**Toy WiFi camera quadcopter with remote**

**Who and why**
- Our customer imports toys for supermarket chains and renegotiates the price every year. It wants a ready-to-fly gift set for beginners from 8 years up.
- Children will fly it indoors or in still air, over hard floors, and will hit things.

**Volume and price**
- 100,000 sets a year.
- Factory cost of US$12 a set, with room to give ground in next year's price round.

**Size and mass**
- Craft within 350 x 350 x 110 mm, ready to fly.
- Craft at most 150 g in flight. The whole set (craft, remote with batteries, charging lead) is 212 g, which the freight price rests on.
- Remote within 130 x 70 x 45 mm, for small hands.

**Flying**
- 0.11 hours on a charge, at 14 W in hover from a 3.7 V supply.
- Control out to 25 m and live picture on a phone out to 15 m.
- The user can set the camera anywhere from level to 50 degrees down.

**Knocks and repair**
- Hits a wall at 1 m/s without the blades touching anything.
- Survives a 1 m fall onto a hard floor.
- A parent can change a broken blade with one small screwdriver.

**Must fit**
- Charges from an ordinary USB type A port, 5 V.
- The remote runs on batteries that any shop sells.
- EN 71 and IEC 62115. No battery may come out by one simple movement.

**Maker**
- A toy moulder with hand assembly benches.
- Its presses don't fill shell walls under 0.9 mm in stiff plastics.
- Line workers press, plug, glue and screw. Soldering is done beforehand, at a separate bench.

---

**1. What 14 W can lift**

At the 150 g limit each rotor lifts 0.37 N in hover. Flying takes 14 W x 0.11 h = 1.54 Wh. A 3.7 V, 0.5 Ah pouch cell holds 1.85 Wh and weighs 13 g.

Small rotors straight on the motors would save the gears. At 60 mm across, four of them need 10.8 W of ideal air power, 77% of the supply, which small brushed motors and moulded blades can't reach. At 120 mm the ideal falls to 5.4 W, or 39%. Rotors of 140 mm with the same clearances would make the craft 355 mm wide. So the rotors are 120 mm, on a 158 mm square.

**2. Turning a big rotor with a cheap motor**

Brushless motors need a three-phase controller each, and the US$12 aim rules them out. I take coreless brushed motors, 8.5 x 16 mm, with one spur stage of 10 to 60 teeth, module 0.3.

- Full throttle needs 6 mN·m at 7,000 rpm, so 42,000 rpm at the motor.
- 3.7 V at 55,000 rpm gives 0.64 mN·m per ampere. At 2 A and 6:1 that is 7.7 mN·m before gear losses. The 6 mN·m take 1.56 A, which with 0.5 ohm in the circuit leaves 55,000 x (3.7 - 0.78) / 3.7 = 43,400 rpm. That is only 3% to spare before gear losses, so full thrust must be measured before release.
- At the 8 mN·m peak the tooth force is 8 / 9 = 0.89 N. On a 1.5 mm face, with a form factor of 0.3, the stress is 0.89 / (1.5 x 0.3 x 0.3) = 6.6 MPa, low against the 20 MPa or so that acetal bears in long running.

I estimate full thrust at 1.6 times the finished craft's weight of 133 g, or 0.52 N a rotor.

**3. Carrying the lift into the body**

A 2 mm steel shaft runs in two 2 x 5 x 2 ball bearings, 19.5 mm apart between centres, in an ABS carrier that also grips the motor. The gear's hub pushes up on the lower bearing. The carrier passes the lift to bosses in the upper shell, and two screws clamp it between the shells.

Separate arm tubes would add joints and handling. Two ABS shells form body and arms together, as closed sections. Lift bends an arm by only 0.52 N x 63 mm = 33 N·mm near the body, so the wall is 0.9 mm, the least the presses fill. A fall loads the arms far harder, so the drop test must prove this wall.

**4. Letting blades and guards give**

Each PP blade turns loosely on a 3 mm pin. Spinning throws it straight; a hit folds it up to 95 degrees back or 85 forward.

A full ring round each rotor would more than double the rim, and mass is tight. The PP guards cover only the outer side. Their rim starts 14 mm outside the blade tips, and their spokes pass about 13 mm below the tips. A wall at 1 m/s brings 0.5 x 0.133 x 1² = 67 mJ. I estimate that two guards take 86 mJ before a spoke meets a blade.

**5. Falling 1 m**

A fall brings 0.133 x 9.81 x 1 = 1.3 J. The PP skids and the camera bracket snap into the lower shell with ramped barbs, so a firm pull releases them. The skids hold the level camera ball 10.5 mm off the floor, and its bezel about 8 mm off at full tilt.

**6. Aiming the camera by hand**

A motorised gimbal costs money and mass that the brief doesn't have. The 35 mm ball closes round a fixed pivot and squeezes an O-ring on it, which holds the setting. Stops allow 0 to 60 degrees down.

**7. Getting the cell out safely**

The cell leaves the craft for charging, so no charging circuit flies. The belly door has two latches, each overlapping the opening by 0.8 mm; finger and thumb pinch both and draw. The cell's socket hangs on a loose lead and comes out with it, so plugs are parted in the open.

**8. Wiring without soldering on the line**

- Motor leads and light leads run inside each arm to plugs on the central flight board.
- The switch and camera socket share one five-pin harness. Of the wires, only the cell's lead and the aerial are soldered to the board, at the bench.
- With about 0.1 ohm in its circuit besides its own 0.4, a blocked motor would draw about 7.4 A. The controller reads a shunt and stops all rotors; a resettable fuse per motor backs it up.
- Air enters under the hub caps and through pod gills, passes the motors and leaves through the covers.

**9. A remote for small thumbs**

Two bought stick modules, six keys and a slide switch sit on one board in a black ABS case. Three AAA cells lie under a lid with a captive screw. Control has its own 2.4 GHz radio, so losing the WiFi picture doesn't lose the craft.

**Making**

- Shells, bay, door, carriers, hubs, camera and remote cases: moulded ABS. At 100,000 sets the moulds pay, but ribs, bosses and deep walls need draft.
- Guards, skids, covers, blades: moulded PP, which bends before it breaks.
- Four guards, carriers and covers each share one shape, as do the two skids. On the craft, only the blades and the bought motors come in two hands.
- Main gear: moulded acetal. Pinion: moulded nylon. Lenses: clear PC. Hub caps: ABS, chrome plated.
- Shaft: headed stainless wire, knurled, drilled and ground.
- Boards: etched FR4. Pads: die-cut foam.
- Bought: motors, bearings, cell, camera module, sticks, switches, plugs, O-ring, contacts, screws and USB lead.

**Assembly and service**

1. Screw the tested board onto the battery bay.
2. Lay door, switch and camera socket in the lower shell; screw the bay over them.
3. Add lenses, LEDs and the four carriers with bearings, motors and pinions. Plug in all leads.
4. Close the upper shell with twelve screws from below.
5. Push up the shafts with their gears; fit guards, rotors, cross screws and motor covers.
6. Plug in and stow the cell. Snap in camera and skids.
7. Build the remote from its top down.

A blade comes off after two cap screws. Changing a motor is slow: all four rotors, covers and shafts come off before the shells open.

**Check against the brief**

- Craft size: met, 315 x 315 x 96 mm.
- Flying mass: met, 133 g.
- Set mass: missed. 133 + 98 + 6 = 237 g against 212 g. The craft's shell walls are already at the presses' limit, and so nearly are the two halves of the lip in the remote's 2 mm sides. The remote's faces are 0.9 mm below and 1.25 mm above, where grooves cut in 0.35 mm; at 1.6 mm they would add about (35 x 0.07 + 45 x 0.035) cm³ x 1.05 g/cm³ = 4 g. Can the buyer's freight price bear the 25 g and what the guards gain?
- Remote size: met, 116 x 61.4 x 36 mm with switch and sticks.
- 3.7 V: met. 14 W and 0.11 h: to be tested; an estimated 3.8 A would empty the cell in 0.13 h.
- Control at 25 m, picture at 15 m: to be tested.
- Camera angle: range met, 0 to 60 degrees; the O-ring's hold in flight is to be tested.
- Wall at 1 m/s: to be tested square on. Missed at a slant, where one guard takes about half the energy, so about 0.8 m/s. Each guard must take the whole blow alone, 0.5 x 0.15 x 1² = 75 mJ at the mass limit, so it must be at least 75 / 43 = 1.74 times as stiff over the same travel, and then be tested at a slant too.
- 1 m fall: to be tested.
- Blade change: met, two screws. Either hand fits any hub, so the instructions show the anticlockwise blades at rear left and front right, and the clockwise ones at rear right and front left.
- USB charging: met, the lead's type A plug takes 5 V and charges at 0.5 A. Shop batteries: met, AAA.
- EN 71 and IEC 62115: missed at the blades, since the gaps between guards still let a finger reach one. Each guard's rim must run right round its rotor. The blades would still be open to a finger from above and below, so the standards' rotor clauses must settle whether a rim is enough or a grille is needed, and the result be tried with a test finger; the added grams have to be worked out against 150 g and 14 W. The model below has neither these rims nor the stiffer guards yet; its release waits for them and for the buyer's answer on mass. Battery access and the rest of both standards: to be tested.
- 0.9 mm shell walls: met. No soldering on the line: met.
- US$12: not costed. Parts, moulds and labour must be added up before release, with room for next year's price round. Brushed motors, the hand-set camera and repeated parts serve it; 54 screws a set work against it.

design.py (build123d, millimetres) builds the pieces and their assembly, and ends with product, the parts list, where each made piece names the folder of its shop programs. Its other words: bodies: what moves as one, the first standing still; joins: how the copies of a body hold; joints: a tree, each at 0 in the pose drawn; after: joints that move first; holds_by: the pair that keeps a setting, or hand, or load; stops: copies that meet at the end of a range; couples: gears, screws, belts and cables; cables: drawn only; order: each copy with the way it comes from, and how far; show: about six seconds of the product at work; beside: lies by the product; in_place: wound, tied or threaded where it sits; limbs: a latch, tab or flap that bends as part of its piece; yearly: how many are made in a year; spec: the ratings, loads, sizes and flows of such a product; turn: leaves its place by turning; drives: what moves each axis; balances: it walks, flies, swims or balances. Part 1 of 3:

FILE: design.py
"""Toy WiFi camera quadcopter with its remote. The nose points to -y."""
from functools import cache
from math import acos, cos, degrees, exp, hypot, pi, radians, sin, sqrt, tan

from build123d import *


# Airframe. Heights count from the seam of the shells; stations run along an arm from the centre.
SEAM = 77  # above the floor
ROTOR_PITCH = 158
ARM = ROTOR_PITCH / sqrt(2)
WAIST = 70
FLARE = 1.2  # how much fuller than a hyperbola the arm's edge runs
STATIONS = (26.5, 28.5, 31, 34, 38, 43, 49, 56, 64, 73, 82, 91, 100)
BACK = (16, 6.6)  # height of the upper shell at the centre and at the pods
KEEL = (-12, -5)  # the same for the lower shell
DOME_SPREAD = 48
WALL, RIB = 0.9, 1
DRAFT = 0.7  # on ribs and bosses
PLAY = 0.1
GRIP = 3  # the straight part of a moulded seat
POD_R, POD_TAIL_R, POD_CROWN = 12, 9, 4.2
POD_TOP, POD_BOTTOM, POD_DRAFT, POD_EDGE = 8.5, -8.5, 2, 2.5
BELLY, BELLY_CORNER, BELLY_Z, BELLY_DRAFT = 57, 10, -18, 10
FLOOR = BELLY_Z + WALL
SHELL_SCREW_AT = 46
POD_SCREWS = ((-1.5, 8), (-1.5, -8))  # from the rotor axis
COVER_SCREWS = ((15, 0), (-21, 0))
WALL_RIBS = (38, 54, 69, 89)
STUB_D = 2.8  # what stays of the sprue under the crown
SHUT_OFF = 3  # draft where the two halves of a mould meet in a window
GILLS, GILL_W, GILL_TOP = (3.5, 6.3, 9.1), 1.2, -2.4  # along each flank of a pod, beside the motor
VENT_AT, VENT_D, VENT_ANGLES = 5.9, 2, (0, 32, -32, 64, -64, 126, -126, 156, -156)  # under the hub cap

# Tapping screws: thread, length, head, head height, pilot, clearance, boss
SCREW = dict(d=1.7, length=6, head=3.2, high=1.4, pilot=1.35, clear=2, boss=3.4)
SMALL_SCREW = dict(d=1.4, length=4, head=2.7, high=1.15, pilot=1.1, clear=1.7, boss=3)
CROSS_SCREW = dict(d=1.2, length=6, head=2.3, high=1, pilot=0.95, clear=1.3, boss=3)
LID_SCREW = dict(SCREW, length=10, neck=1.2, neck_length=5.2)  # captive: its neck turns in the lid, its thread stays behind it
WELL_D, WELL_BOSS = 3.7, 5.6  # a sunk screw's well
SCREW_FLOOR = 1.2

# Drive, from the rotor axis
MODULE, GEAR_TEETH, PINION_TEETH, SHIFT, BACKLASH, DEDENDUM = 0.3, 60, 10, 0.4, 0.1, 1.4
CENTRES = MODULE * (GEAR_TEETH + PINION_TEETH) / 2
MOTOR_D, MOTOR_L, MOTOR_SHAFT, MOTOR_SHAFT_L, MOTOR_KNURL, MOTOR_FACE = 8.5, 16, 1, 5, 1.08, -13
BEARING_BORE, BEARING_D, BEARING_W, BEARING_RACE = 2, 5, 2, 3.1  # MR52
TUBE_D, TUBE_BORE, TUBE_FOOT = 6.8, 4.2, -13
TIGHT, CRUSH = 0.04, 0.09  # press fits in plastic, on the diameter: plain, and over crush ribs
PLATE = 1
GEAR_Z, GEAR_FACE, GEAR_HUB, GEAR_RIM, GEAR_SPOKES = -17, 1.5, 4.2, 15.2, 6
PINION_Z, PINION_L, PINION_BORE = -17.7, 3.4, 0.99
NOSE_D, END_PLAY = 2.9, 0.2  # shoulders that touch a bearing's inner ring only
SHAFT_D, SHAFT_TOP, SHAFT_HEAD_D, SHAFT_HEAD_H = 2, 12.9, 3.2, 0.7
SEAT_D, SEAT_TOP, GEAR_BORE = 2.1, TUBE_FOOT - 1, 2.05  # the gear passes freely over the journals and grips only the knurled seat
CROSS_Z, CROSS_SEAT, FLAT_AT, FLAT_FOOT = 11, 1.9, 0.7, 9.6  # the flat drives the hub and lines up the cross holes
SLEEVE_D, WINDOW_W, WINDOW_SILL, CRUSH_ANGLE = 10.8, 5.5, -9.6, 28
COVER_Z, COVER_DRAFT, COVER_WALL, SHAFT_DROP = -19.5, 5, 0.8, 0.4

# Rotor
ROTOR_D, CAP_D, PIN_AT = 120, 15, 4.5
STEM_D, HUB_Z, HUB_PLATE, PIN_D = 5.6, 13.1, 1.2, 3
EYE_D, EYE_H = 6.6, 1.7
BLADE_Z = HUB_Z + HUB_PLATE
CAP_Z = BLADE_Z + EYE_H + 0.3
CAP_H = 2.5
FOLD_STOP_AT, FOLD = 3.1, (-95, 85)  # how far a blade folds back and forward
# radius, leading and trailing edge from the pins' line
BLADE_ROWS = ((6.5, 2.4, -2.4, 0, 1.3), (9, 3.3, -3.8, 1, 1.2), (13, 4.8, -6.8, 12, 1.1), (18, 6, -9.6, 23, 1), (24, 6.5, -10.5, 23.5, 1),
              (32, 6.3, -9.5, 21, 1), (41, 5.7, -7.7, 17.5, 0.95), (50, 4.9, -5.7, 15, 0.9), (56, 4.3, -4.3, 13.5, 0.85), (58.5, 3.6, -3.4, 13, 0.8), (ROTOR_D / 2, 2.2, -1.8, 13, 0.8))
CAMBER = 0.06
# The aerofoil from tail to round nose: share of the chord, share of the thickness. It thins late, since no PP wall under 0.7 fills
AEROFOIL = ((0, 0.3), (0.03, 0.62), (0.08, 0.84), (0.22, 0.96), (0.45, 1), (0.7, 1), (0.9, 0.9), (0.975, 0.58), (1, 0))
# name, arm's heading, sense from above, hub's angle, fold of each blade
ROTORS = (("rear left", 45, 1, -41, (18, -18)), ("rear right", 135, -1, 7, (0, 0)),
          ("front right", 225, 1, -33, (4, -4)), ("front left", 315, -1, -25, (-8, 8)))

# Guard
GUARD_R, GUARD_RIM, GUARD_SPOKE, GUARD_HUB_R = 78.5, 4.5, 3, 17
SPOKE_ROOT, SPOKE_SWEEP, GUARD_CORNER = 4, 6, 12  # the side spokes' outer edge: offset, angle, corner radius
GUARD_FLOOR, GUARD_RIB = 2.2, 1.4
# Spokes and rim are T-sections that pass well under the blade tips: radius, top, depth of the flange and of the rib
GUARD_ROWS = ((17.5, 4.2, 4.2, 3.8), (24, 3.9, 2.2, 5.7), (32, 3, 0.95, 5.8), (44, 1.4, 0.8, 5.3), (55, 0.6, 0.8, 4.9), (62, 2.5, 1, 5.2),
              (68, 8.3, 1.35, 5.4), (72.5, 14.2, 1.2, 4.3), (76, 16, 0.85, 2.9), (79.5, 16.2, 0.8, 2.6))
GUARD_T = GUARD_ROWS[0][1]
GUARD_SCREW_AT = COVER_SCREWS[0][0]
GUARD_PEG_D, GUARD_PEG_AT, GUARD_PEG_ANGLE = 1.6, 14, 38
SHELF_R, SHELF_T, SHELF_ANGLE = 16.9, 1.2, 66

# Skid
SKID_L, SKID_W, SKID_CORNER, SKID_LEGS = 112, 7.2, 7, 87
SKID_T, SKID_SPLAY, SKID_SEAT = 2.2, 8, -9
SKID_RIB, SKID_RIB_W = (3.8, 1.9), (2.1, 1.2)  # inboard on each leg: height at its top and at its foot, width at root and crest
SKID_PEG_D, SKID_PEG_L, SKID_COLLAR, SKID_SLIT, SKID_BARB, SKID_RAMP = 4, 8, 7, 1.2, 0.45, 55

# Arm lights
LENS_AT, LENS_L, LENS_W, LENS_Z, LENS_FLANGE, LENS_WALL = 79, 9, 5.2, -7.4, 1.05, 1.05
LED_D, LED_PITCH, LED_LEGS = 3, 2.5, 5

# Belly
OPENING_W, OPENING_FRONT, HINGE_Y, HINGE_R, DOOR_GAP, DOOR_PEG, DOOR_T = 44, -13, 21.8, 2.4, 0.25, 3, 1.15
HINGE_Z = BELLY_Z + HINGE_R
HINGE_GAP = 0.3  # the open door stops on the edge behind this gap
CURL_Z = HINGE_Z - 0.5  # the door's rear edge ends here, and swings clear of the cell
OPENING_REAR = HINGE_Y + HINGE_R + HINGE_GAP
KNUCKLE_W, DOOR_RIB_L = 1.5, 26
CRADLE_FRONT, CRADLE_TOP = DOOR_PEG / 2 + PLAY + 2, HINGE_Z + 0.7  # ahead of the hinge, a cradle's wall takes the push of the open door
LATCH_Y, LATCH_W, LATCH_T, LATCH_GAP, LATCH_BARB, LATCH_TOP, LATCH_TAB, LATCH_SWING = -9, 6.5, 1.2, 1.8, 1.05, -8.1, BELLY_Z - 2.5, 8.5
DECK_Z, BAY_FRONT, BAY_SIDE, DOOR_STOPS = -7.8, -13.3, 22.3, (-15, 16)
BAY_SCREWS = [(x, y) for x in (-26, 26) for y in (-14, 14)]
CELL_L, CELL_W, CELL_T, CELL_AT = 37, 25, 8, (1.5, 8.9)
PAD_SIZE, PAD_CORNER, PAD_T = (9, 18), 1.5, 1.5
SWITCH_L, SWITCH_W, SWITCH_H, SWITCH_TRAVEL, SWITCH_PITCH, SWITCH_AT = 8.5, 3.7, 3.5, 2, 2.5, (-20, -19.5)
POWER_SOCKET, POWER_PLUG_L = (6.4, 7.4, 3.8), 6.5  # BT2.0
POWER_SOCKET_AT, PIGTAIL_AT = (-0.8, -7), (12.2, -24.8)  # the socket hangs on a loose lead, and is stowed on edge ahead of the cell
CAMERA_Y = -22
LEAD_SOCKET, LEAD_SOCKET_AT = (7, 4.2, 4.5), (-11.2, CAMERA_Y)  # three pins at 1.25
SOCKET_RIB_L = 9.7
MOUNT_W, MOUNT_D, MOUNT_H, MOUNT_KEYS, MOUNT_WALL = 10.4, 7.4, 8, (5.8, 4.2), 1.1  # the spigot's rear flange is the wider, so it fits one way only
HOOK_W, HOOK_T, HOOK_BARB, HOOK_ANGLE = 4.4, 1.3, 0.6, 52

# Flight board
BOARD, BOARD_CORNER, BOARD_T, BOARD_Z, BOARD_HOLES = (38, 42), 2, 0.8, -3, (32, 36)
MOTOR_SOCKETS = ((15.2, 8.6), (-15.2, 8.6), (-15.2, -8.6), (15.2, -8.6))  # in the order of ROTORS
LIGHT_SOCKETS, HARNESS_SOCKET = ((10.8, 17.9), (-10.8, 17.9), (-10.8, -17.9), (10.8, -17.9)), (-3.4, -17.9)
# Keyed sockets: pitch, hole, length past the end pins, width, its offset from the pins, height, height with the plug, legs
EH = dict(pitch=2.5, hole=1, ends=2.5, width=3.8, offset=-0.3, high=6, mated=8.1, legs=3.2)  # JST EH
PICO = dict(pitch=1.25, hole=0.5, ends=1.5, width=3.2, offset=0.45, high=4.2, mated=5.7, legs=2.3)  # Molex PicoBlade
BAROMETER_AT, BAROMETER_PAD, BAROMETER_ARCH, BAROMETER_PAD_T = (5.5, -1.9), (6, 4), (3, 2), 3
WIRE_HOLE, POWER_HOLE = 0.7, 1.3
POWER_PADS, POWER_PITCH, AERIAL_PAD = (4.4, -18.4), 3.8, (2.6, 16.8)

# Camera, from the middle of the ball
BALL_D, BALL_DROP = 35, 31
BALL_Z = BELLY_Z - BALL_DROP
BEZEL_D, BEZEL_Y, BARREL_D = 14, 19.5, 7
PAD_Y, CAMERA_SCREW_Z = 17, -7.5
DRUM_D, DRUM_X, DRUM_L = 19, 19.5, 9
POST_W, POST_D, POST_FOOT = 11.5, 8, 18.4  # pushed up, the ball bears on the post's foot before the arm is overstrained
PIVOT_D, PIVOT_BORE, GROOVE_D, GROOVE_X, SADDLE_X = 5.6, 5.8, 4.2, 15.3, 13.9  # for an O-ring 4 x 1
JOURNAL_D, JOURNAL_BORE, JOURNAL_X = 3, 3.15, 10.7  # a second bearing keeps the horizon level
CAMERA_VENT, CAMERA_VENT_AT, CAMERA_VENT_ANGLES = (5.2, 1.6), 12.3, (60, 79, 101, 120)  # above and below the lens
FINGER_R, FINGER_W, STOP_AT, STOP_T, TILT = 6.5, 4.4, 6.2, 1.6, 60
MODULE_W, MODULE_LOW, MODULE_HIGH, MODULE_FRONT, MODULE_BACK = 19, -4.6, 10, -5, 0

# Remote, from the middle of its underside
REMOTE_AT = (99, 295)
REMOTE_W, REMOTE_L, REMOTE_CORNER = 60, 116, 9
REMOTE_H, REMOTE_SEAM, REMOTE_RIM, REMOTE_DRAFT, REMOTE_EDGE = 30, 16.8, 2, 2, 3.5
REMOTE_WALL, REMOTE_FLOOR = 1.25, 0.9  # the upper face is the thicker, since grooves cut into it
STICKS, STICK_WELL, THUMB_D = ((6, 39.5), (6, -39.5)), 25, 12
ROUND_KEYS, ROUND_KEY_D = ((-2.5, 21), (-2.5, -21), (-13, 31.5), (-13, -31.5)), 7.6
BAR_KEYS, BAR_KEY = ((-18.5, 7.1), (-18.5, -7.1)), (11.5, 12.4)
STRIP = ((-20.5, 55), (-20.5, 28), (-11, 18))  # half of the seam round the key strip
PANEL_Y, TEXTURE_X, TEXTURE_Y, TEXTURE_PITCH, DIMPLE = 15.5, 22, 53, 3.6, 1.5
REMOTE_SCREWS = [(x, y) for x in (-20, 20) for y in (-50, 50)]
REMOTE_BOARD, REMOTE_BOARD_CORNER, REMOTE_BOARD_T, REMOTE_BOARD_Z = (55, 93), 4, 1.2, 15
REMOTE_BOARD_TOP = REMOTE_BOARD_Z + REMOTE_BOARD_T
REMOTE_BOARD_SCREWS = [(x, y) for x in (-22.5, 22.5) for y in (-22, 22)]
REMOTE_SWITCH_AT = (25.6, 0)
STICK_BODY, STICK_H, STICK_PIVOT, STICK_LEVER, STICK_REACH, STICK_SWING = 12, 7, 4.5, 3, 13, 25
STICK_PINS = [(u, -7) for u in (-2.5, 0, 2.5)] + [(-7, u) for u in (-2.5, 0, 2.5)]
STICK_LEGS = [(x, y) for x in (-5.5, 5.5) for y in (-5, 5)]
SKIRT_R, SKIRT_ANGLE = 10.5, 58
TACT_H, TACT_TRAVEL, KEY_PLAY = 9.5, 0.25, 0.4
AAA_D, AAA_L, AAA_PITCH, AAA_Z = 10.3, 44.3, 10.8, 6.9  # IEC LR03
TRAY_W, TRAY_L, TRAY_TOP, TRAY_WALL = 32.6, 50, 12.3, 1.2
LID_W, LID_L, LID_T, LID_SEAT, LID_SCREW_Y, LID_TABS = 37, 60, 1.3, 1.4, 33.5, (-10, 10)
LID_WELL, LID_PILOT = 1.4, 12.1  # the screw is sunk; its boss is open, and ends under the stick's legs
CONTACT_T, CONTACT_TAB, SOLDER_TAB, SOLDER_TAB_Z = 0.4, (3, 1), (2.4, 4.6), 9
REMOTE_SOCKET, REMOTE_AERIAL_PAD, LEG_HOLE = (21, -41), (24, 14), 1

# USB charging lead, from the middle of its grip
CHARGER_AT, CHARGER_GRIP = (16, 124), (28, 16, 8)
CHARGER_END, CHARGER_HEADING, CHARGER_BEND = (19, 89), -35, 34  # its socket's place and heading, and the straight lead behind it
USB_PLUG = (12, 12, 4.5)  # USB type A

LOW = (Align.CENTER, Align.CENTER, Align.MIN)
CUT = Mode.SUBTRACT


def lean(height, angle=DRAFT):
    return abs(height) * tan(radians(angle))


def oblong(width, length, corner=0):
    with BuildSketch() as outline:
        RectangleRounded(width, length, corner) if corner else Rectangle(width, length)
    return outline.sketch


def slot(length, width):
    with BuildSketch() as outline:
        SlotOverall(length, width)
    return outline.sketch


def raised(outline, root, tip, draft=DRAFT, edge=0):
    """The outline at height root, leaning in by the draft on its way to height tip, whose edge may be rounded."""
    solid = Solid.extrude(outline.face(), (0, 0, abs(tip - root)))
    solid = solid.draft([f for f in solid.faces() if abs(f.normal_at().Z) < 0.5], Plane.XY, draft)
    if edge:
        solid = solid.fillet(edge, solid.faces().sort_by(Axis.Z)[-1].edges())
    return (solid if tip > root else solid.mirror(Plane.XY)).moved(Pos(0, 0, root))


def post(d, root, tip, draft=DRAFT):
    """A round boss or core pin, d across at its tip."""
    plane = Plane((0, 0, root), x_dir=(1, 0, 0), z_dir=(0, 0, 1 if tip > root else -1))
    if not draft:
        return Solid.make_cylinder(d / 2, abs(tip - root), plane)
    return Solid.make_cone(d / 2 + lean(tip - root, draft), d / 2, abs(tip - root), plane)


def pin(d, start, end):
    return post(d, start, end, 0)


def pilot(size, mouth, bottom):
    """A cored hole for a tapping screw."""
    return post(size["pilot"] - lean(bottom - mouth), mouth, bottom)


def rib(width, length, root, tip, draft=DRAFT, corner=0):
    """A drafted block, width x length at its tip."""
    more = lean(tip - root, draft)
    return raised(oblong(width + 2 * more, length + 2 * more, corner and corner + more), root, tip, draft)


def block(x0, x1, y0, y1, z0, z1):
    return Solid.make_box(abs(x1 - x0), abs(y1 - y0), abs(z1 - z0), Plane((min(x0, x1), min(y0, y1), min(z0, z1))))


def turned(*points, axis=Axis.Z):
    """A solid of revolution from the corners (x, z) of its section."""
    return Solid.revolve(Face(Wire.make_polygon([(x, 0, z) for x, z in points])), 360, axis)


def arms(station, heading=0):
    """A place on each arm, with x pointing outward."""
    return [Rot(0, 0, rotor[1]) * Pos(station, 0) * Rot(0, 0, heading) for rotor in ROTORS]


def half_width(station):
    width = WAIST**2 / 8 / station
    for _ in range(6):
        width = (WAIST**2 / 8 + FLARE * (hypot(station, width) - WAIST / 2)) / station
    return width


def arm_section(station, heights, inset):
    """The skin from the arm's ridge to its edge, square to that edge: an ellipse at the pod, fuller toward the waist."""
    width = half_width(station) if station else WAIST / sqrt(8)
    station = station or width
    ridge = Vector(station - width**2 / station * (station < STATIONS[-1]), 0)
    across = Vector(station, width) - ridge
    across -= across.normalized() * inset
    edge, side = ridge + across, 1 if heights[0] > 0 else -1

    def point(angle):
        p = ridge + across * sin(angle)
        high = heights[1] + (heights[0] - heights[1]) * exp(-(p.length / DOME_SPREAD) ** 2) - side * inset
        return Vector(p.X, p.Y, high * sqrt(max(1 - (p.X * p.Y / (edge.X * edge.Y)) ** 2, 0)))

    angles, step = [k * pi / 16 for k in range(9)], 0.002
    ways = [(point(step) - point(0)) / step, (edge - point(pi / 2 - step)) / step + across.normalized() * 0.15]
    return Edge.make_spline([*map(point, angles[:-1]), edge], ways, parameters=angles, scale=False)


@cache
def wing(heights, inset=0.0):
    """Body and arms on one side of the seam: one lofted eighth, mirrored and patterned."""
    sections = [arm_section(s, heights, inset) for s in (0, *STATIONS)]
    skin = Shell.make_loft([Wire(s) for s in sections]).face()
    rim = min(skin.edges(), key=lambda e: abs((e @ 0.5).Z))
    tip = sections[-1]
    chord = Edge.make_line(tip @ 1, ((tip @ 1).X, -(tip @ 1).Y))
    end = Face(Wire([tip, tip.mirror(Plane.XZ), chord]))
    faces = [f.rotate(Axis.Z, rotor[1]) for rotor in ROTORS for f in (skin, skin.mirror(Plane.XZ), end)]
    outline = [e.rotate(Axis.Z, rotor[1]) for rotor in ROTORS for e in (rim, chord, rim.mirror(Plane.XZ))]
    return Solid(Shell([*faces, Face(Wire(outline))]))


def teardrop(inset):
    """A pod in plan: round the rotor shaft and round the motor."""
    big, small, slope = POD_R - inset, POD_TAIL_R - inset, (POD_R - POD_TAIL_R) / CENTRES
    u, v = -slope, sqrt(1 - slope**2)
    with BuildSketch() as outline:
        with BuildLine():
            head = ThreePointArc((big * u, -big * v), (big, 0), (big * u, big * v))
            tail = ThreePointArc((small * u - CENTRES, small * v), (-small - CENTRES, 0), (small * u - CENTRES, -small * v))
            Line(head @ 1, tail @ 0)
            Line(tail @ 1, head @ 0)
        make_face()
    return outline.sketch


def pod(height, inset=0.0, edge=0):
    return raised(teardrop(inset), 0, height - inset * (1 if height > 0 else -1), POD_DRAFT, edge and edge - inset)


def belly(inset=0.0):
    more = lean(BELLY_Z, BELLY_DRAFT) - inset
    return raised(oblong(BELLY + 2 * more, BELLY + 2 * more, BELLY_CORNER + more), 0, BELLY_Z + inset, BELLY_DRAFT, POD_EDGE - inset)


def wall_ribs():
    """Places on the edges of the arms, with y pointing out through the wall."""
    return [arm * Pos(s, side * half_width(s)) * Rot(0, 0, 90 - side * (90 + degrees(half_width(s) / s) * 0.92))
            for arm in arms(0) for s in WALL_RIBS for side in (1, -1)]


def pockets():
    """Place and size of the switch and of the camera's socket on the belly's floor."""
    return (SWITCH_AT, (SWITCH_W, SWITCH_L, SWITCH_H)), (LEAD_SOCKET_AT, LEAD_SOCKET)


def gills():
    """Slots in both flanks of a pod, through which the downwash reaches the motor."""
    heading = degrees(acos((POD_TAIL_R - POD_R) / CENTRES))
    gill = rib(3.2, GILL_W, POD_BOTTOM - PLAY, GILL_TOP, SHUT_OFF)
    return [Rot(0, 0, side * heading) * Pos(POD_R - 0.3, side * along) * gill for side in (1, -1) for along in GILLS]


def keyed(d):
    """A skid's peg in plan: round outboard and square inboard, so that it fits one way only."""
    with BuildSketch() as outline:
        with BuildLine():
            ThreePointArc((0, -d / 2), (d / 2, 0), (0, d / 2))
            FilletPolyline((0, d / 2), (-d / 2, d / 2), (-d / 2, -d / 2), (0, -d / 2), radius=(d - SKID_PEG_D) / 2 + 0.7)
        make_face()
    return outline.sketch


def skid_sockets():
    """With x pointing outboard."""
    return [Rot(0, 0, turn) * Pos(SKID_LEGS / 2, side * SKID_LEGS / 2) for turn in (0, 180) for side in (1, -1)]


def mount_outline(more):
    """The camera's hooks and the two flanges of its spigot, in plan."""
    with BuildSketch() as outline:
        Rectangle(MOUNT_W + 2 * more, HOOK_W + 2 * more)
        for width, side in zip(MOUNT_KEYS, (Align.MIN, Align.MAX)):
            Rectangle(width + 2 * more, MOUNT_D / 2 + more, align=(Align.CENTER, side))
    return outline.sketch


def make_upper_shell():
    with BuildPart() as room:
        add(wing(BACK, WALL))
        with Locations(arms(ARM)):
            add(pod(POD_TOP, WALL, POD_CROWN))
            with Locations(*POD_SCREWS):
                add(post(SCREW["boss"], POD_TOP, 0), mode=CUT)
            with Locations(*[(x, y * 1.3) for x, y in POD_SCREWS]):
                add(rib(RIB, 3, POD_TOP, 1), mode=CUT)
            with Locations((MOTOR_D / 2 - CENTRES - 0.5, 0)):  # keeps the motor in its seat
                add(rib(1.6, RIB, POD_TOP, MOTOR_FACE + MOTOR_L + 0.2), mode=CUT)
        with Locations(arms(SHELL_SCREW_AT)):
            add(post(SCREW["boss"], BACK[0], 0), mode=CUT)
        with Locations(arms(LENS_AT - LENS_L / 2), arms(LENS_AT + LENS_L / 2)):  # these hold the lens down
            add(rib(RIB, 3, POD_TOP + 1, 0), mode=CUT)
        add(post(STUB_D, BACK[0], 0, 1), mode=CUT)
    with BuildPart() as shell:
        add(wing(BACK))
        with Locations(arms(ARM)):
            add(pod(POD_TOP, 0, POD_CROWN))
        add(room.part, mode=CUT)
        with Locations(arms(ARM)):
            add(pin(TUBE_D + 0.5, POD_TOP - 2, POD_TOP + 1), mode=CUT)
            with Locations([Rot(0, 0, angle) * Pos(VENT_AT, 0) for angle in VENT_ANGLES]):
                add(pin(VENT_D, POD_TOP - 2, POD_TOP + 1), mode=CUT)
            with Locations(*POD_SCREWS):
                add(pilot(SCREW, 0, 6), mode=CUT)
        with Locations(arms(SHELL_SCREW_AT)):
            add(pilot(SCREW, 0, 9), mode=CUT)
    return shell.part


def keyhole(more=0.0):
    """The way for the carrier's tube and sleeve through the pod's floor."""
    with BuildSketch() as outline:
        Circle(TUBE_D / 2 + 0.5 + more)
        with Locations((-CENTRES, 0)):
            Circle(MOTOR_D / 2 + 1.5 + more)
        with Locations((-CENTRES / 2, 0)):
            Rectangle(CENTRES, 6 + 2 * more)
    return outline.sketch


def shelf():
    """The crescent outside a pod that the guard sits on."""
    with BuildSketch() as outline:
        Circle(SHELF_R)
        Polygon((0, 0), (20, -lean(20, SHELF_ANGLE)), (20, lean(20, SHELF_ANGLE)), align=None, mode=Mode.INTERSECT)
        fillet(outline.vertices().filter_by_position(Axis.X, 1, 20), 1.5)
    return outline.sketch


def guard_pegs():
    return [(GUARD_PEG_AT * cos(radians(a)), GUARD_PEG_AT * sin(radians(a))) for a in (GUARD_PEG_ANGLE, -GUARD_PEG_ANGLE)]


def lower_body():
    """The lower shell before it is hollowed."""
    with BuildPart() as body:
        add(wing(KEEL))
        add(belly())
        with Locations(arms(ARM)):
            add(pod(POD_BOTTOM))
            add(raised(shelf(), 0, -SHELF_T))
            with Locations(COVER_SCREWS[0]):
                add(post(SCREW["boss"], 0, POD_BOTTOM))
                with Locations((-2.5, 0)):
                    add(rib(4, 1.2, 0, POD_BOTTOM))
            with Locations(COVER_SCREWS[1]):
                add(post(SMALL_SCREW["boss"], -1, POD_BOTTOM))
                with Locations((1.5, 0)):
                    add(rib(2, 1.8, -1, POD_BOTTOM))
        with Locations(arms(SKID_LEGS / sqrt(2))):
            add(post(SKID_COLLAR, -1, SKID_SEAT, 3))
        with Locations(arms(LENS_AT)):
            add(raised(slot(LENS_L + 2.6, LENS_W + 2.6), -1, LENS_Z + 1, 2))
    return body.part


def make_lower_shell():
    with BuildPart() as room:
        add(wing(KEEL, WALL))
        add(belly(WALL))
        with Locations(arms(ARM)):
            add(pod(POD_BOTTOM, WALL))
            with Locations(*POD_SCREWS):  # the carrier sits on these
                add(post(WELL_BOSS, POD_BOTTOM, -PLATE), mode=CUT)
            with Locations(*[(x, y * 1.3) for x, y in POD_SCREWS]):
                add(rib(4, 3, POD_BOTTOM, -PLATE), mode=CUT)
        with Locations(arms(SHELL_SCREW_AT)):
            add(post(WELL_BOSS, KEEL[0], 0), mode=CUT)
        with Locations(skid_sockets()):
            add(raised(keyed(SKID_PEG_D + 2.2), SKID_SEAT, SKID_SEAT + SKID_PEG_L), mode=CUT)
        with Locations(arms(SKID_LEGS / sqrt(2))):
            add(rib(RIB, 24, SKID_SEAT, -3), mode=CUT)
        with Locations(arms(LENS_AT)):
            add(raised(slot(LENS_L + 2.3, LENS_W + 2.3), LENS_Z, -LENS_FLANGE), mode=CUT)
        with Locations(wall_ribs()):
            with Locations((0, -1.3)):
                add(rib(RIB, 3, KEEL[0] + 4, 0), mode=CUT)
        for x, y in BAY_SCREWS:
            with Locations((x, y)):
                add(post(SMALL_SCREW["boss"], BELLY_Z, DECK_Z), mode=CUT)
            with Locations((x * 1.1, y)):
                add(rib(4, RIB, BELLY_Z, DECK_Z), mode=CUT)
        with GridLocations(2 * BAY_SIDE + 4, 0, 2, 1), Locations((0, HINGE_Y)):  # cradles for the door's pegs
            add(block(-2, 2, -CRADLE_FRONT, 6, BELLY_Z, CRADLE_TOP), mode=CUT)
        for at, (width, length, _) in pockets():
            with Locations(at):
                add(rib(width + 2.4, length + 2.4, BELLY_Z, FLOOR + 2), mode=CUT)
        with Locations((0, CAMERA_Y)):
            add(raised(mount_outline(1.45), BELLY_Z, BELLY_Z + MOUNT_H), mode=CUT)
    with BuildPart() as shell:
        add(lower_body())
        add(room.part, mode=CUT)
        with Locations(wall_ribs()):  # their tips locate the upper shell
            add(block(-RIB / 2, RIB / 2, -2.8, -WALL - 0.3, 0, 1.2))
        with Locations(arms(ARM)):
            add(raised(keyhole(), POD_BOTTOM + WALL + PLAY, POD_BOTTOM - PLAY), mode=CUT)
            add(gills(), mode=CUT)
            with Locations(*POD_SCREWS):
                add(post(WELL_D, POD_BOTTOM - 1, -2 * PLATE), mode=CUT)
                add(pin(SCREW["clear"], -3, 0), mode=CUT)
            with Locations(COVER_SCREWS[0]):
                add(pin(SCREW["pilot"], 0, POD_BOTTOM / 2), mode=CUT)
                add(pin(SMALL_SCREW["pilot"], POD_BOTTOM, POD_BOTTOM / 2), mode=CUT)
            with Locations(COVER_SCREWS[1]):
                add(pin(SMALL_SCREW["pilot"], POD_BOTTOM, POD_BOTTOM + 3.6), mode=CUT)
            with Locations(*guard_pegs()):
                add(pin(GUARD_PEG_D + 0.25, 0, -SHELF_T), mode=CUT)
        with Locations(arms(SHELL_SCREW_AT)):
            add(post(WELL_D, KEEL[0], -SCREW_FLOOR), mode=CUT)
            add(pin(SCREW["clear"], -3, 0), mode=CUT)
        with Locations(skid_sockets()):
            add(raised(keyed(SKID_PEG_D + PLAY), SKID_SEAT, SKID_SEAT + SKID_PEG_L), mode=CUT)
            add(post(SKID_PEG_D, SKID_SEAT, SKID_SEAT + 0.7, 30), mode=CUT)
        with Locations(arms(LENS_AT)):
            add(raised(slot(LENS_L + 0.3, LENS_W + 0.3), -LENS_FLANGE, LENS_Z), mode=CUT)
        add(block(-OPENING_W / 2, OPENING_W / 2, OPENING_FRONT, OPENING_REAR, BELLY_Z, FLOOR), mode=CUT)
        add(block(-BAY_SIDE - 2.4, BAY_SIDE + 2.4, HINGE_Y - DOOR_PEG / 2 - PLAY, HINGE_Y + DOOR_PEG / 2 + PLAY, FLOOR, HINGE_Z + DOOR_PEG), mode=CUT)
        for at, (width, length, _) in pockets():
            with Locations(at):
                add(block(-width / 2 - PLAY, width / 2 + PLAY, -length / 2 - PLAY, length / 2 + PLAY, FLOOR, FLOOR + 2), mode=CUT)
        with Locations((*SWITCH_AT, BELLY_Z)):
            Box(2.5, SWITCH_TRAVEL + 3, WALL, align=LOW, mode=CUT)
        with Locations((*LEAD_SOCKET_AT, BELLY_Z)):
            Box(LEAD_SOCKET[0] - 1.2, LEAD_SOCKET[1] - 1.2, WALL, align=LOW, mode=CUT)
        with Locations((0, CAMERA_Y)):
            add(raised(mount_outline(PLAY / 2 + lean(MOUNT_H)), BELLY_Z, BELLY_Z + MOUNT_H), mode=CUT)
        with Locations(*BAY_SCREWS):
            add(pin(SMALL_SCREW["pilot"], DECK_Z, DECK_Z - 5), mode=CUT)
    return shell.part


def bay_notches():
    """Gaps in the bay's walls: over the door's cradles, for its barbs, for the switch's pocket and for the cell's pigtail."""
    notches = [block(side * (BAY_SIDE - 0.5), side * (BAY_SIDE + 2), HINGE_Y - CRADLE_FRONT - PLAY, OPENING_REAR + 2.2, BELLY_Z, HINGE_Z + DOOR_PEG / 2 + 2 * PLAY) for side in (1, -1)]
    notches += [Pos(side * BAY_SIDE, LATCH_Y) * block(-2, 2, -LATCH_W, LATCH_W / 2 + 0.3, BELLY_Z, FLOOR + 2.3) for side in (1, -1)]
    notches += [Pos(SWITCH_AT[0], BAY_FRONT) * block(-5, 3.4, -2, 0.3, BELLY_Z, FLOOR + 2.3)]
    return notches + [Pos(PIGTAIL_AT[0] - 1, BAY_FRONT) * rib(7.4, 3, BELLY_Z, DECK_Z - 3.6, SHUT_OFF)]


def make_battery_bay():
    """An upturned box over the door; its deck carries the board and holds the switch and the camera's socket down."""
    top, rear = DECK_Z + RIB, OPENING_REAR + 0.2
    middle, length = (BAY_FRONT + rear) / 2, rear - BAY_FRONT
    post_x, post_y = BOARD_HOLES[0] / 2, BOARD_HOLES[1] / 2
    width, reach, high = POWER_SOCKET
    with BuildPart() as bay:
        with Locations((0, middle)):
            add(rib(2 * (BAY_SIDE + RIB), length + 2 * RIB, top, FLOOR + PLAY, corner=1.5))
            add(raised(oblong(2 * BAY_SIDE, length, 0.6), FLOOR + PLAY, DECK_Z), mode=CUT)
        with BuildSketch(Plane.XY.offset(DECK_Z)):
            with Locations((-14.6, -19)):
                RectangleRounded(15.6, 12, 1)
            with Locations((post_x, 2 - post_y)):
                RectangleRounded(4.4, 8.4, 2)
            with Locations(*[(x / abs(x) * (abs(x) - 2), y) for x, y in BAY_SCREWS]):
                RectangleRounded(8.2, 4.4, 2)
        extrude(amount=RIB)
        with Locations((post_x, (BAY_FRONT - post_y - 2) / 2)):
            add(rib(RIB, post_y + BAY_FRONT + 1, DECK_Z, DECK_Z - 3))
        with GridLocations(*BOARD_HOLES, 2, 2):
            add(post(SMALL_SCREW["boss"], top, BOARD_Z))
            add(pin(SMALL_SCREW["pilot"], BOARD_Z, top), mode=CUT)
        with Locations(*BAY_SCREWS):
            add(pin(SMALL_SCREW["clear"], DECK_Z, top), mode=CUT)
        with Locations(SWITCH_AT), GridLocations(0, SWITCH_L - RIB, 1, 2):
            add(rib(2.6, RIB, DECK_Z, FLOOR + SWITCH_H + PLAY))
        with Locations((LEAD_SOCKET_AT[0], BAY_FRONT - (RIB + SOCKET_RIB_L) / 2)), GridLocations(LEAD_SOCKET[0] - RIB, 0, 2, 1):
            add(rib(RIB, SOCKET_RIB_L, DECK_Z, FLOOR + LEAD_SOCKET[2] + PLAY))  # these run out of the front wall, and take the push of the camera's plug
        with Locations(CELL_AT):  # these keep the cell in its place
            with GridLocations(16, CELL_W + 1.6, 2, 2):
                add(rib(9, RIB, DECK_Z, DECK_Z - 5))
            with Locations((CELL_L / 2 + 1.5, 0)):
                add(rib(2.4, RIB, DECK_Z, DECK_Z - 5))
            with Locations((-CELL_L / 2 - 0.8, CELL_W / 2 - 4.5)):
                add(rib(RIB, 4, DECK_Z, DECK_Z - 5))
        with Locations(POWER_SOCKET_AT), Locations((-POWER_PLUG_L / 2, 0)):  # and these its plug and socket, until the door is opened
            with Locations((0, -high / 2 - 0.7)):
                add(rib(10, RIB, DECK_Z, DECK_Z - 5))
            add(rib(reach + POWER_PLUG_L + 1, RIB, DECK_Z, BELLY_Z + DOOR_T + width + PLAY))
            with GridLocations(reach + POWER_PLUG_L + RIB + 0.4, 0, 2, 1):
                add(rib(RIB, 1.6, DECK_Z, BELLY_Z + DOOR_T + width - 1.2))
        with Locations(*[(x, BAY_FRONT + 1.2) for x in DOOR_STOPS]):  # the door shuts against these
            add(rib(RIB, 3, DECK_Z, BELLY_Z + DOOR_T + PLAY))
        add(bay_notches(), mode=CUT)
        with BuildSketch(Plane.XY.offset(DECK_Z)):  # open notches take the wired switch and socket; windows save weight
            with Locations((SWITCH_AT[0] - 1.5, SWITCH_AT[1])):
                RectangleRounded(4.8, 6.4, 0.8)
            with Locations((LEAD_SOCKET_AT[0], LEAD_SOCKET_AT[1] - 1.2)):
                RectangleRounded(4.4, 6, 0.8)
            with Locations((0, CELL_AT[1] - 2)), GridLocations(25, 0, 2, 1):
                RectangleRounded(14, 16, 2)
        extrude(amount=RIB, mode=CUT)
    return bay.part


def latch_faces():
    """Along x, from the door's edge inward: the two faces of the outer leg, and of the inner leg."""
    edge = OPENING_W / 2 - DOOR_GAP
    return edge, edge - LATCH_T, edge - LATCH_T - LATCH_GAP, edge - 2 * LATCH_T - LATCH_GAP


def latch_room():
    """The drafted slab that holds both latches."""
    return Pos(0, LATCH_Y) * rib(2 * OPENING_W, LATCH_W - 2 * lean(LATCH_TOP - BELLY_Z, SHUT_OFF), LATCH_TAB, LATCH_TOP, SHUT_OFF)


def make_battery_door():
    """Finger and thumb pinch the tabs of its two U-spring latches, and draw it open by them."""
    (a, b, c, d), under, catch = latch_faces(), LATCH_TOP - LATCH_T, FLOOR + 0.15
    with BuildPart() as latches:
        with BuildSketch(Plane.XZ):
            Polygon((a, LATCH_TAB), (b, LATCH_TAB), (b - 0.1, FLOOR + 2), (b - 0.4, under), (c + 0.2, under), (c, BELLY_Z), (d, BELLY_Z), (d + 0.2, LATCH_TOP),
                    (a - 0.45, LATCH_TOP), (a - 0.1, FLOOR + 2.3), (a + LATCH_BARB, catch + 0.45), (a + LATCH_BARB, catch), (a, catch), align=None)
            mirror(about=Plane.YZ)
        extrude(amount=OPENING_W / 2, both=True)
        add(latch_room(), mode=Mode.INTERSECT)
    with BuildPart() as door:
        add(block(-a, a, OPENING_FRONT + DOOR_GAP, HINGE_Y, BELLY_Z, BELLY_Z + DOOR_T))
        with BuildSketch(Plane.YZ):  # the rear edge curls round the hinge
            with Locations((HINGE_Y, HINGE_Z)):
                Circle(HINGE_R)
                Circle(HINGE_R - WALL, mode=CUT)
            with Locations((HINGE_Y, CURL_Z)):
                Rectangle(HINGE_R, HINGE_R, align=(Align.MIN, Align.MAX), mode=Mode.INTERSECT)
        extrude(amount=a, both=True)
        for side in (1, -1):
            with Locations(Pos(0, HINGE_Y, HINGE_Z) * Rot(0, side * 90, 0)):
                add(pin(2 * HINGE_R, a - KNUCKLE_W, a))
                add(pin(DOOR_PEG, a, BAY_SIDE + 2.1))
            with BuildSketch(Plane.YZ.offset(side * a)):  # a rib runs out of each knuckle
                Polygon((HINGE_Y, BELLY_Z), (HINGE_Y, HINGE_Z + HINGE_R - 0.4), (HINGE_Y - DOOR_RIB_L, BELLY_Z + DOOR_T), (HINGE_Y - DOOR_RIB_L, BELLY_Z), align=None)
            extrude(amount=-side * KNUCKLE_W)
            add(block(side * c, side * a, OPENING_FRONT, LATCH_Y + LATCH_W / 2 + 1, BELLY_Z, BELLY_Z + DOOR_T), mode=CUT)
        add(latches.part)
        with Locations((0, CELL_AT[1], BELLY_Z)), GridLocations(0, 3.5, 1, 5):  # vents
            add(raised(slot(20, 1.4), 0, DOOR_T), mode=CUT)
    return door.part


def make_cell_pad():
    with BuildPart() as pad:
        with BuildSketch():
            RectangleRounded(*PAD_SIZE, PAD_CORNER)
        extrude(amount=PAD_T)
    return pad.part


def barometer_arch():
    (outer, top), (inner, roof) = BAROMETER_PAD, BAROMETER_ARCH
    half = [(inner / 2, roof), (inner / 2, 0), (outer / 2, 0), (outer / 2, top)]
    return half + [(-x, y) for x, y in half[::-1]]


def make_barometer_pad():
    """An arch of open-cell foam that keeps light and draughts off the barometer."""
    with BuildPart() as pad:
        with BuildSketch():
            Polygon(*barometer_arch(), align=None)
        extrude(amount=BAROMETER_PAD_T)
    return pad.part


def make_light_lens():
    with BuildPart() as lens:
        add(raised(slot(LENS_L, LENS_W), -LENS_FLANGE, LENS_Z, DRAFT, 1.5))
        with BuildSketch(Plane.XY.offset(-LENS_FLANGE)):
            SlotOverall(LENS_L + 2, LENS_W + 2)
        extrude(amount=LENS_FLANGE - 0.05)
        add(pin(LED_D + PLAY, 0, -3), mode=CUT)
        add(post(LED_D, -3, LENS_Z + LENS_WALL + 0.2), mode=CUT)
        add(raised(slot(LENS_L - 2.2, 2), 0, LENS_Z + LENS_WALL + 0.4), mode=CUT)
    return lens.part


def sleeve_windows():
    """Both flanks of the motor's sleeve are open above its seat, so that air passes the can."""
    return Pos(-CENTRES, 0) * (post(SLEEVE_D + 0.3, 0, WINDOW_SILL, SHUT_OFF) & rib(WINDOW_W, 2 * SLEEVE_D, 0, WINDOW_SILL, SHUT_OFF))


def make_motor_carrier():
    lip = MOTOR_FACE - RIB
    with BuildPart() as carrier:
        with BuildSketch(Plane.XY.offset(-PLATE)):
            Circle(TUBE_D / 2 + 0.6)
            with Locations((POD_SCREWS[0][0], 0)):
                SlotCenterToCenter(2 * POD_SCREWS[0][1], 4.2, rotation=90)
            with Locations((-CENTRES / 2, 0)):
                Rectangle(CENTRES, 6)
            with Locations((-CENTRES, 0)):
                Circle(SLEEVE_D / 2 + 1.8)
        extrude(amount=PLATE)
        add(post(TUBE_D, 0, POD_TOP))
        add(post(TUBE_D, -PLATE, TUBE_FOOT))
        with Locations((-CENTRES, 0)):
            add(post(SLEEVE_D, -PLATE, lip))
        with Locations((-(TUBE_D + 2 * CENTRES - SLEEVE_D) / 4, 0)):
            add(rib(2.8, RIB, -PLATE, TUBE_FOOT + 1))
        add(sleeve_windows(), mode=CUT)
        with Locations((-CENTRES, 0)):
            add(pin(MOTOR_D - TIGHT, MOTOR_FACE, MOTOR_FACE + GRIP), mode=CUT)
            add(post(MOTOR_D - TIGHT, MOTOR_FACE + GRIP + 0.4, MOTOR_FACE + GRIP, 25), mode=CUT)
            add(post(MOTOR_D + 0.35, 0, MOTOR_FACE + GRIP + 0.4), mode=CUT)
            for angle in (CRUSH_ANGLE, -CRUSH_ANGLE):  # crush ribs grip the can
                with PolarLocations((MOTOR_D - CRUSH) / 2 + 0.45, 2, angle):
                    add(post(0.9, MOTOR_FACE + GRIP, -PLATE - 1, 0))
            add(pin(5.4, lip, MOTOR_FACE), mode=CUT)
        for end, way in ((POD_TOP, -1), (TUBE_FOOT, 1)):
            add(pin(BEARING_D - TIGHT, end, end + way * BEARING_W), mode=CUT)
            add(post(BEARING_D - TIGHT, end, end + way * 0.3, 25), mode=CUT)
        add(post(TUBE_BORE, POD_TOP - BEARING_W, -PLATE), mode=CUT)
        add(post(TUBE_BORE, TUBE_FOOT + BEARING_W, -PLATE), mode=CUT)
        with Locations(*POD_SCREWS):
            add(pin(SCREW["clear"] - PLAY, -PLATE, 0), mode=CUT)
    return carrier.part


def cover_cup(inset=0.0):
    return raised(teardrop(lean(POD_BOTTOM, POD_DRAFT) + inset), POD_BOTTOM, COVER_Z + inset, COVER_DRAFT, POD_EDGE - inset)


def make_motor_cover():
    with BuildPart() as cover:
        add(cover_cup())
        with BuildSketch(Plane.XY.offset(POD_BOTTOM - SCREW_FLOOR)):
            with Locations(((COVER_SCREWS[0][0] + COVER_SCREWS[1][0]) / 2, 0)):
                SlotCenterToCenter(COVER_SCREWS[0][0] - COVER_SCREWS[1][0], 4.4)
        extrude(amount=SCREW_FLOOR)
        add(cover_cup(COVER_WALL), mode=CUT)
        add(pin(SHAFT_D, COVER_Z + COVER_WALL, GEAR_Z - SHAFT_HEAD_H - SHAFT_DROP))  # backs the shaft while a propeller is changed
        with Locations(*COVER_SCREWS):
            add(pin(SMALL_SCREW["clear"], POD_BOTTOM, POD_BOTTOM - SCREW_FLOOR), mode=CUT)
        with BuildSketch(Plane.XY.offset(COVER_Z)):  # cooling slots
            with Locations((-CENTRES, 0)), GridLocations(2.8, 0, 3, 1):
                SlotOverall(8, 1.4, rotation=90)
            with PolarLocations(5, 6, 30):
                Circle(1.4)
        extrude(amount=COVER_WALL, mode=CUT)
    return cover.part


def spur(teeth, shift, backlash=0.0):
    """Involute teeth at 20 degrees, the first on +x."""
    pitch, angle = MODULE * teeth / 2, radians(20)
    base, tip, root = pitch * cos(angle), pitch + MODULE * (1 + shift), pitch - MODULE * (DEDENDUM - shift)
    involute = lambda a: tan(a) - a
    half = lambda r: (MODULE * (pi / 2 + 2 * shift * tan(angle)) - backlash) / (2 * pitch) + involute(angle) - involute(acos(min(base / r, 1)))
    at = lambda r, a: (r * cos(a), r * sin(a), 0)
    start, edges = max(base, root), []
    for k in range(teeth):
        middle, radii = 2 * pi * k / teeth, (start, (start + tip) / 2, tip)
        rise, fall = ([at(r, middle + side * half(r)) for r in radii] for side in (-1, 1))
        foot, following = at(root, middle + half(start)), at(root, middle + 2 * pi / teeth - half(start))
        edges += [Edge.make_three_point_arc(*rise), Edge.make_line(rise[2], fall[2]), Edge.make_three_point_arc(*fall[::-1]), Edge.make_line(foot, following)]
        if root < base:
            edges += [Edge.make_line(at(root, middle - half(start)), rise[0]), Edge.make_line(fall[0], foot)]
    return Face(Wire(edges))


def make_main_gear():
    nose = TUBE_FOOT - END_PLAY
    with BuildPart() as gear:
        with BuildSketch(Plane.XY.offset(GEAR_Z)):
            add(spur(GEAR_TEETH, -SHIFT, BACKLASH))
            Circle(GEAR_RIM / 2, mode=CUT)
            with PolarLocations(0, GEAR_SPOKES // 2, angular_range=180):
                Rectangle(GEAR_RIM + 0.4, 1.1)
            Circle(GEAR_HUB / 2 + 0.4)
        extrude(amount=GEAR_FACE)
        add(pin(GEAR_HUB, GEAR_Z, nose - 0.5))
        add(pin(NOSE_D, GEAR_Z, nose))
        add(pin(GEAR_BORE, GEAR_Z, nose), mode=CUT)
        add(post(GEAR_BORE, GEAR_Z, GEAR_Z + 0.3, 45), mode=CUT)
    return gear.part


def make_pinion():
    with BuildPart() as pinion:
        with BuildSketch(Plane.XY.offset(PINION_Z)):
            add(spur(PINION_TEETH, SHIFT))
            Circle(PINION_BORE / 2, mode=CUT)
        extrude(amount=PINION_L)
    return pinion.part


def make_rotor_shaft():
    with BuildPart() as shaft:
        add(pin(SHAFT_D, GEAR_Z, SHAFT_TOP))
        add(turned((0, GEAR_Z), (SEAT_D / 2, GEAR_Z), (SEAT_D / 2, SEAT_TOP - 0.3), (SHAFT_D / 2, SEAT_TOP), (0, SEAT_TOP)))
        add(pin(SHAFT_HEAD_D, GEAR_Z - SHAFT_HEAD_H, GEAR_Z))
        chamfer(shaft.edges().group_by(Axis.Z)[-1], 0.3)
        fillet(shaft.edges().group_by(Axis.Z)[0], 0.2)
        add(block(-SHAFT_D, SHAFT_D, -SHAFT_D, -FLAT_AT, FLAT_FOOT, SHAFT_TOP), mode=CUT)
        with Locations(Location((0, 0, CROSS_Z), (90, 0, 0))):
            Cylinder(CROSS_SCREW["clear"] / 2, 4, mode=CUT)
    return shaft.part


def hub_bore():
    """D-shaped, with a lead-in; its floor rests on the shaft's end, which sets the cross holes level."""
    nose, play = POD_TOP + END_PLAY, 0.03
    with BuildPart() as bore:
        add(pin(SHAFT_D + 2 * play, nose, SHAFT_TOP))
        add(post(SHAFT_D + 2 * play, nose, nose + 0.3, 20))
        add(block(-SHAFT_D, SHAFT_D, -SHAFT_D, -FLAT_AT - play, FLAT_FOOT + 0.3, SHAFT_TOP), mode=CUT)
    return bore.part


def cross_holes():
    """The cross screw goes in from -y, and cuts its thread in both walls."""
    place, length = Location((0, 0, CROSS_Z), (90, 0, 0)), CROSS_SCREW["length"]
    return [place * pin(CROSS_SCREW["head"] + 0.3, CROSS_SEAT, length), place * pin(CROSS_SCREW["pilot"], -length, length)]


def make_rotor_hub():
    nose, far = POD_TOP + END_PLAY, CROSS_SCREW["length"] - CROSS_SEAT + PLAY
    with BuildPart() as hub:
        with BuildSketch(Plane.XY.offset(HUB_Z)):
            Circle(CAP_D / 2 - 0.3)
            Rectangle(CAP_D, 2 * far, mode=Mode.INTERSECT)
        extrude(amount=HUB_PLATE)
        add(post(STEM_D, HUB_Z, nose + 0.5))
        add(pin(NOSE_D, nose, HUB_Z))
        with BuildSketch(Plane.XZ):  # a lug for the cross screw's point
            with Locations((0, CROSS_Z)):
                Circle(CROSS_SCREW["boss"] / 2)
                Rectangle(CROSS_SCREW["boss"], HUB_Z - CROSS_Z, align=(Align.CENTER, Align.MIN))
        extrude(amount=-far)
        with GridLocations(0, 2 * FOLD_STOP_AT, 1, 2):  # a blade that folds back stops at these
            add(pin(1.8, BLADE_Z, CAP_Z - 0.2))
        with GridLocations(2 * PIN_AT, 0, 2, 1):
            add(pin(PIN_D, BLADE_Z, CAP_Z))
            add(pin(SMALL_SCREW["pilot"], HUB_Z, CAP_Z), mode=CUT)
        add(hub_bore(), mode=CUT)
        add(cross_holes(), mode=CUT)
    return hub.part

def make_hub_cap():
    with BuildPart() as cap:
        with BuildSketch(Plane.XZ):
            with BuildLine():
                Polyline((CAP_D / 2, CAP_Z + 1), (CAP_D / 2, CAP_Z), (2.2, CAP_Z), (1.8, CAP_Z + 1.4), (0, CAP_Z + 1.4), (0, CAP_Z + CAP_H), (1.5, CAP_Z + CAP_H))
                TangentArc((1.5, CAP_Z + CAP_H), (CAP_D / 2, CAP_Z + 1), tangent=(1, 0))
            make_face()
        revolve(axis=Axis.Z)
        with GridLocations(2 * PIN_AT, 0, 2, 1):
            add(pin(SMALL_SCREW["head"] + 0.3, CAP_Z + 1, CAP_Z + 4), mode=CUT)
            add(pin(SMALL_SCREW["clear"], CAP_Z, CAP_Z + 1), mode=CUT)
    return cap.part


def blade_line(row, rise):
    """Points across the blade from trailing to leading edge: rise is 1 on its back, -1 on its face, 0 between."""
    radius, lead, trail, pitch, thick = row
    points = []
    for t, share in AEROFOIL:
        y, full = trail + (lead - trail) * t, 4 * t * (1 - t)
        z = y * tan(radians(pitch)) + CAMBER * (lead - trail) * full * min(pitch / 10, 1)
        points.append(Vector(radius - PIN_AT, y, EYE_H / 2 + z + rise * share * thick / 2))
    return points


def make_blade_ccw():
    """Built about its pin, pointing to +x; it turns toward +y."""
    sections, steps = [], [sqrt(1 - t) for t, _ in AEROFOIL]
    for row in BLADE_ROWS:
        back, face = blade_line(row, 1), blade_line(row, -1)
        skin = Edge.make_spline(back + face[-2::-1], parameters=[-step for step in steps] + steps[-2::-1])
        sections.append(Wire([skin, Edge.make_line(face[0], back[0])]))
    with BuildPart() as blade:
        add(Solid.make_loft(sections))
        Cylinder(EYE_D / 2, EYE_H, align=LOW)
        Hole(PIN_D / 2 + 0.12)
    return blade.part


def make_blade_cw():
    with BuildPart() as blade:
        add(make_blade_ccw())
        mirror(about=Plane.XZ, mode=Mode.REPLACE)
    return blade.part


def guard_dish(upper, lower):
    """The layer between two heights at each row's radius; it is flat over the hub."""
    rows = [[Vector(row[0], 0, z) for row, z in zip(GUARD_ROWS, heights)] for heights in (upper, lower)]
    with BuildLine() as section:
        for points in rows:
            Line((0, 0, points[0].Z), points[0])
            add(Edge.make_spline(points, [Vector(1, 0, 0)] * 2, parameters=[p.X for p in points], scale=False))
        Line((0, 0, upper[0]), (0, 0, lower[0]))
        Line(rows[0][-1], rows[1][-1])
    return Solid.revolve(Face(Wire(section.edges())), 360, Axis.Z).rotate(Axis.Z, 180)


def fan(radius, inset, corner):
    with BuildSketch() as outline:
        Circle(radius)
        root, end = SPOKE_ROOT + inset, SPOKE_ROOT + inset + lean(90, SPOKE_SWEEP)
        Polygon((root, 0), (end, -90), (90, -90), (90, 90), (end, 90), align=None, mode=Mode.INTERSECT)
        fillet([v for v in outline.vertices() if abs(v.Y) > radius / 2], corner)
    return outline.sketch


def make_guard():
    top, flange, keel = zip(*[(z, z - thick, z - deep) for _, z, thick, deep in GUARD_ROWS])
    margin = (GUARD_SPOKE - GUARD_RIB) / 2
    with BuildSketch() as windows:
        add(fan(GUARD_R - GUARD_RIM, GUARD_SPOKE, GUARD_CORNER - GUARD_SPOKE - 0.5))
        Circle(GUARD_HUB_R, mode=CUT)
        Rectangle(2 * GUARD_R, GUARD_SPOKE, mode=CUT)
        fillet([v for v in windows.vertices() if abs(v.Y) < GUARD_SPOKE and v.X > GUARD_R / 2], 6)
        fillet([v for v in windows.vertices() if hypot(v.X, v.Y) < GUARD_HUB_R + 1], 7)
    with BuildSketch() as plan:
        add(fan(GUARD_R, 0, GUARD_CORNER))
        Circle(POD_R + 0.2, mode=CUT)
        fillet([v for v in plan.vertices() if abs(v.Y) > 1 and hypot(v.X, v.Y) < POD_R + 1], 0.9)
        add(windows.sketch, mode=CUT)
    with BuildSketch() as rib_plan:
        add(fan(GUARD_R - margin, margin, GUARD_CORNER - margin))
        add(fan(GUARD_R - margin - GUARD_RIB, margin + GUARD_RIB, GUARD_CORNER - margin - GUARD_RIB), mode=CUT)
        Rectangle(GUARD_R - GUARD_SPOKE / 2, GUARD_RIB, align=(Align.MIN, Align.CENTER))
        Circle(GUARD_ROWS[0][0] + 0.5, mode=CUT)
    ribs = raised(rib_plan.sketch, max(top), min(keel) - 1, 0.55) & guard_dish([z - 0.5 for z in top], keel)
    with BuildPart() as guard:
        extrude(plan.sketch, amount=2 * max(top), both=True)
        add(guard_dish(top, flange), mode=Mode.INTERSECT)
        face = [f for f in guard.faces() if f.normal_at().Z > 0.3]
        fillet([e for f in face for e in f.edges() if sum(e in g.edges() for g in face) == 1], 0.3)
        add(ribs)
        with Locations(*guard_pegs()):
            add(pin(GUARD_PEG_D, 0, -SHELF_T - 0.4))
        with Locations((GUARD_SCREW_AT, 0)):
            add(pin(SCREW["head"] + 0.2, GUARD_T, GUARD_FLOOR), mode=CUT)
            add(pin(SCREW["clear"], 0, GUARD_T), mode=CUT)
    return guard.part


def skid_plane():
    """The plane of a skid's hoop: x along the runner, y up the legs."""
    return Plane((0, 0, -1.5), x_dir=(0, 1, 0), z_dir=(cos(radians(SKID_SPLAY)), 0, sin(radians(SKID_SPLAY))))


def skid_peg():
    """A collar and a slit peg; its two barbs spring out behind the socket, and their ramps let go at a firm pull."""
    collar, neck, top = SKID_COLLAR / 2 + 0.4, SKID_PEG_D / 2 - lean(SKID_PEG_L), SKID_PEG_L
    barb = turned((0, top), (neck - SKID_BARB, top), (neck, top + SKID_BARB / tan(radians(SKID_RAMP))), (neck, top + 0.8), (neck - 0.75, top + 2.4), (0, top + 2.4))
    with BuildPart() as peg:
        add(turned((0, -2.6), (2.6, -2.6), (collar, -1.6), (collar, 0), (0, 0)).rotate(Axis.Z, 30))
        add(raised(keyed(SKID_PEG_D), 0, top))
        with GridLocations(0, 2 * SKID_BARB - 0.02, 1, 2):
            add(barb)
        with BuildSketch(Plane.YZ.offset(-collar)), Locations((0, 1)):
            RectangleRounded(SKID_SLIT, 2 * top, SKID_SLIT / 2 - 0.05, align=(Align.CENTER, Align.MIN))
        extrude(amount=2 * collar, mode=CUT)
    return peg.part


def make_skid():
    """Built about the middle between its two collars; it leans out toward +x."""
    plane, splay = skid_plane(), radians(SKID_SPLAY)
    height = SEAM + SKID_SEAT + plane.origin.Z
    drop = (height - hypot(SKID_W * cos(splay), SKID_T * sin(splay)) / 2) / cos(splay)
    foot, top = (SKID_L - SKID_W) / 2, SKID_LEGS / 2
    with BuildLine() as path:
        corners = [(top, 0.6), (top, -3.5), (foot - 3, -17), (foot, -drop)]
        FilletPolyline(*[(-x, y) for x, y in corners], *corners[::-1], radius=(9, 24, SKID_CORNER, SKID_CORNER, 24, 9))
    start, (high, low), (root, crest) = Plane((-top, 0.6, 0), x_dir=(1, 0, 0), z_dir=(0, -1, 0)), SKID_RIB, SKID_RIB_W
    with BuildSketch(start) as section:
        Ellipse(SKID_W / 2, SKID_T / 2)
    with BuildSketch(start) as rib_section:
        Polygon((-root / 2, 0), (-crest / 2, -high), (crest / 2, -high), (root / 2, 0), align=None)
    with BuildPart() as taper:  # the ribs are highest under the collars, and run out above the runner
        with BuildSketch(Plane.YZ):
            Polygon((1, 0.5), (1, -high - PLAY), (-6, -high - PLAY), (12 - drop, -low), (4 - drop, -0.2), (4 - drop, 0.5), align=None)
        extrude(amount=SKID_L, both=True)
    hoop, ribs = (Solid.sweep(s.sketch.face(), Wire(path.edges()), transition=Transition.RIGHT) for s in (section, rib_section))
    with BuildPart() as skid:
        add(plane * hoop)
        add([plane * leg for leg in (ribs & taper.part).solids()])
        with GridLocations(0, SKID_LEGS, 1, 2):
            add(skid_peg())
    return skid.part


def ball_half(radius):
    """Half of the camera's ball, built along +z; y is up on the camera's front and down on its back, x its pivot."""
    return Solid.make_sphere(radius, angle1=0).rotate(Axis.Z, 100)


def ball_room(*more):
    """The hollow of a half, less the two saddles that carry the pivot."""
    with BuildPart() as room:
        add([ball_half(BALL_D / 2 - WALL), *more])
        with Locations((SADDLE_X + 3, 0)):
            add(rib(6, 8.6, BALL_D / 2, 0), mode=CUT)
        with Locations((JOURNAL_X, 0)):
            add(rib(RIB, 6.6, BALL_D / 2, 0), mode=CUT)
    return room.part


def seam_holes():
    """The pivot's two bores and the lead's notch, all in the ball's seam."""
    bores = [pin(PIVOT_BORE, SADDLE_X - 1, BALL_D), pin(JOURNAL_BORE, JOURNAL_X - 1, JOURNAL_X + 1), pin(2, 3 - BALL_D / 2, -BALL_D)]
    return [bore.rotate(Axis.Y, 90) for bore in bores]
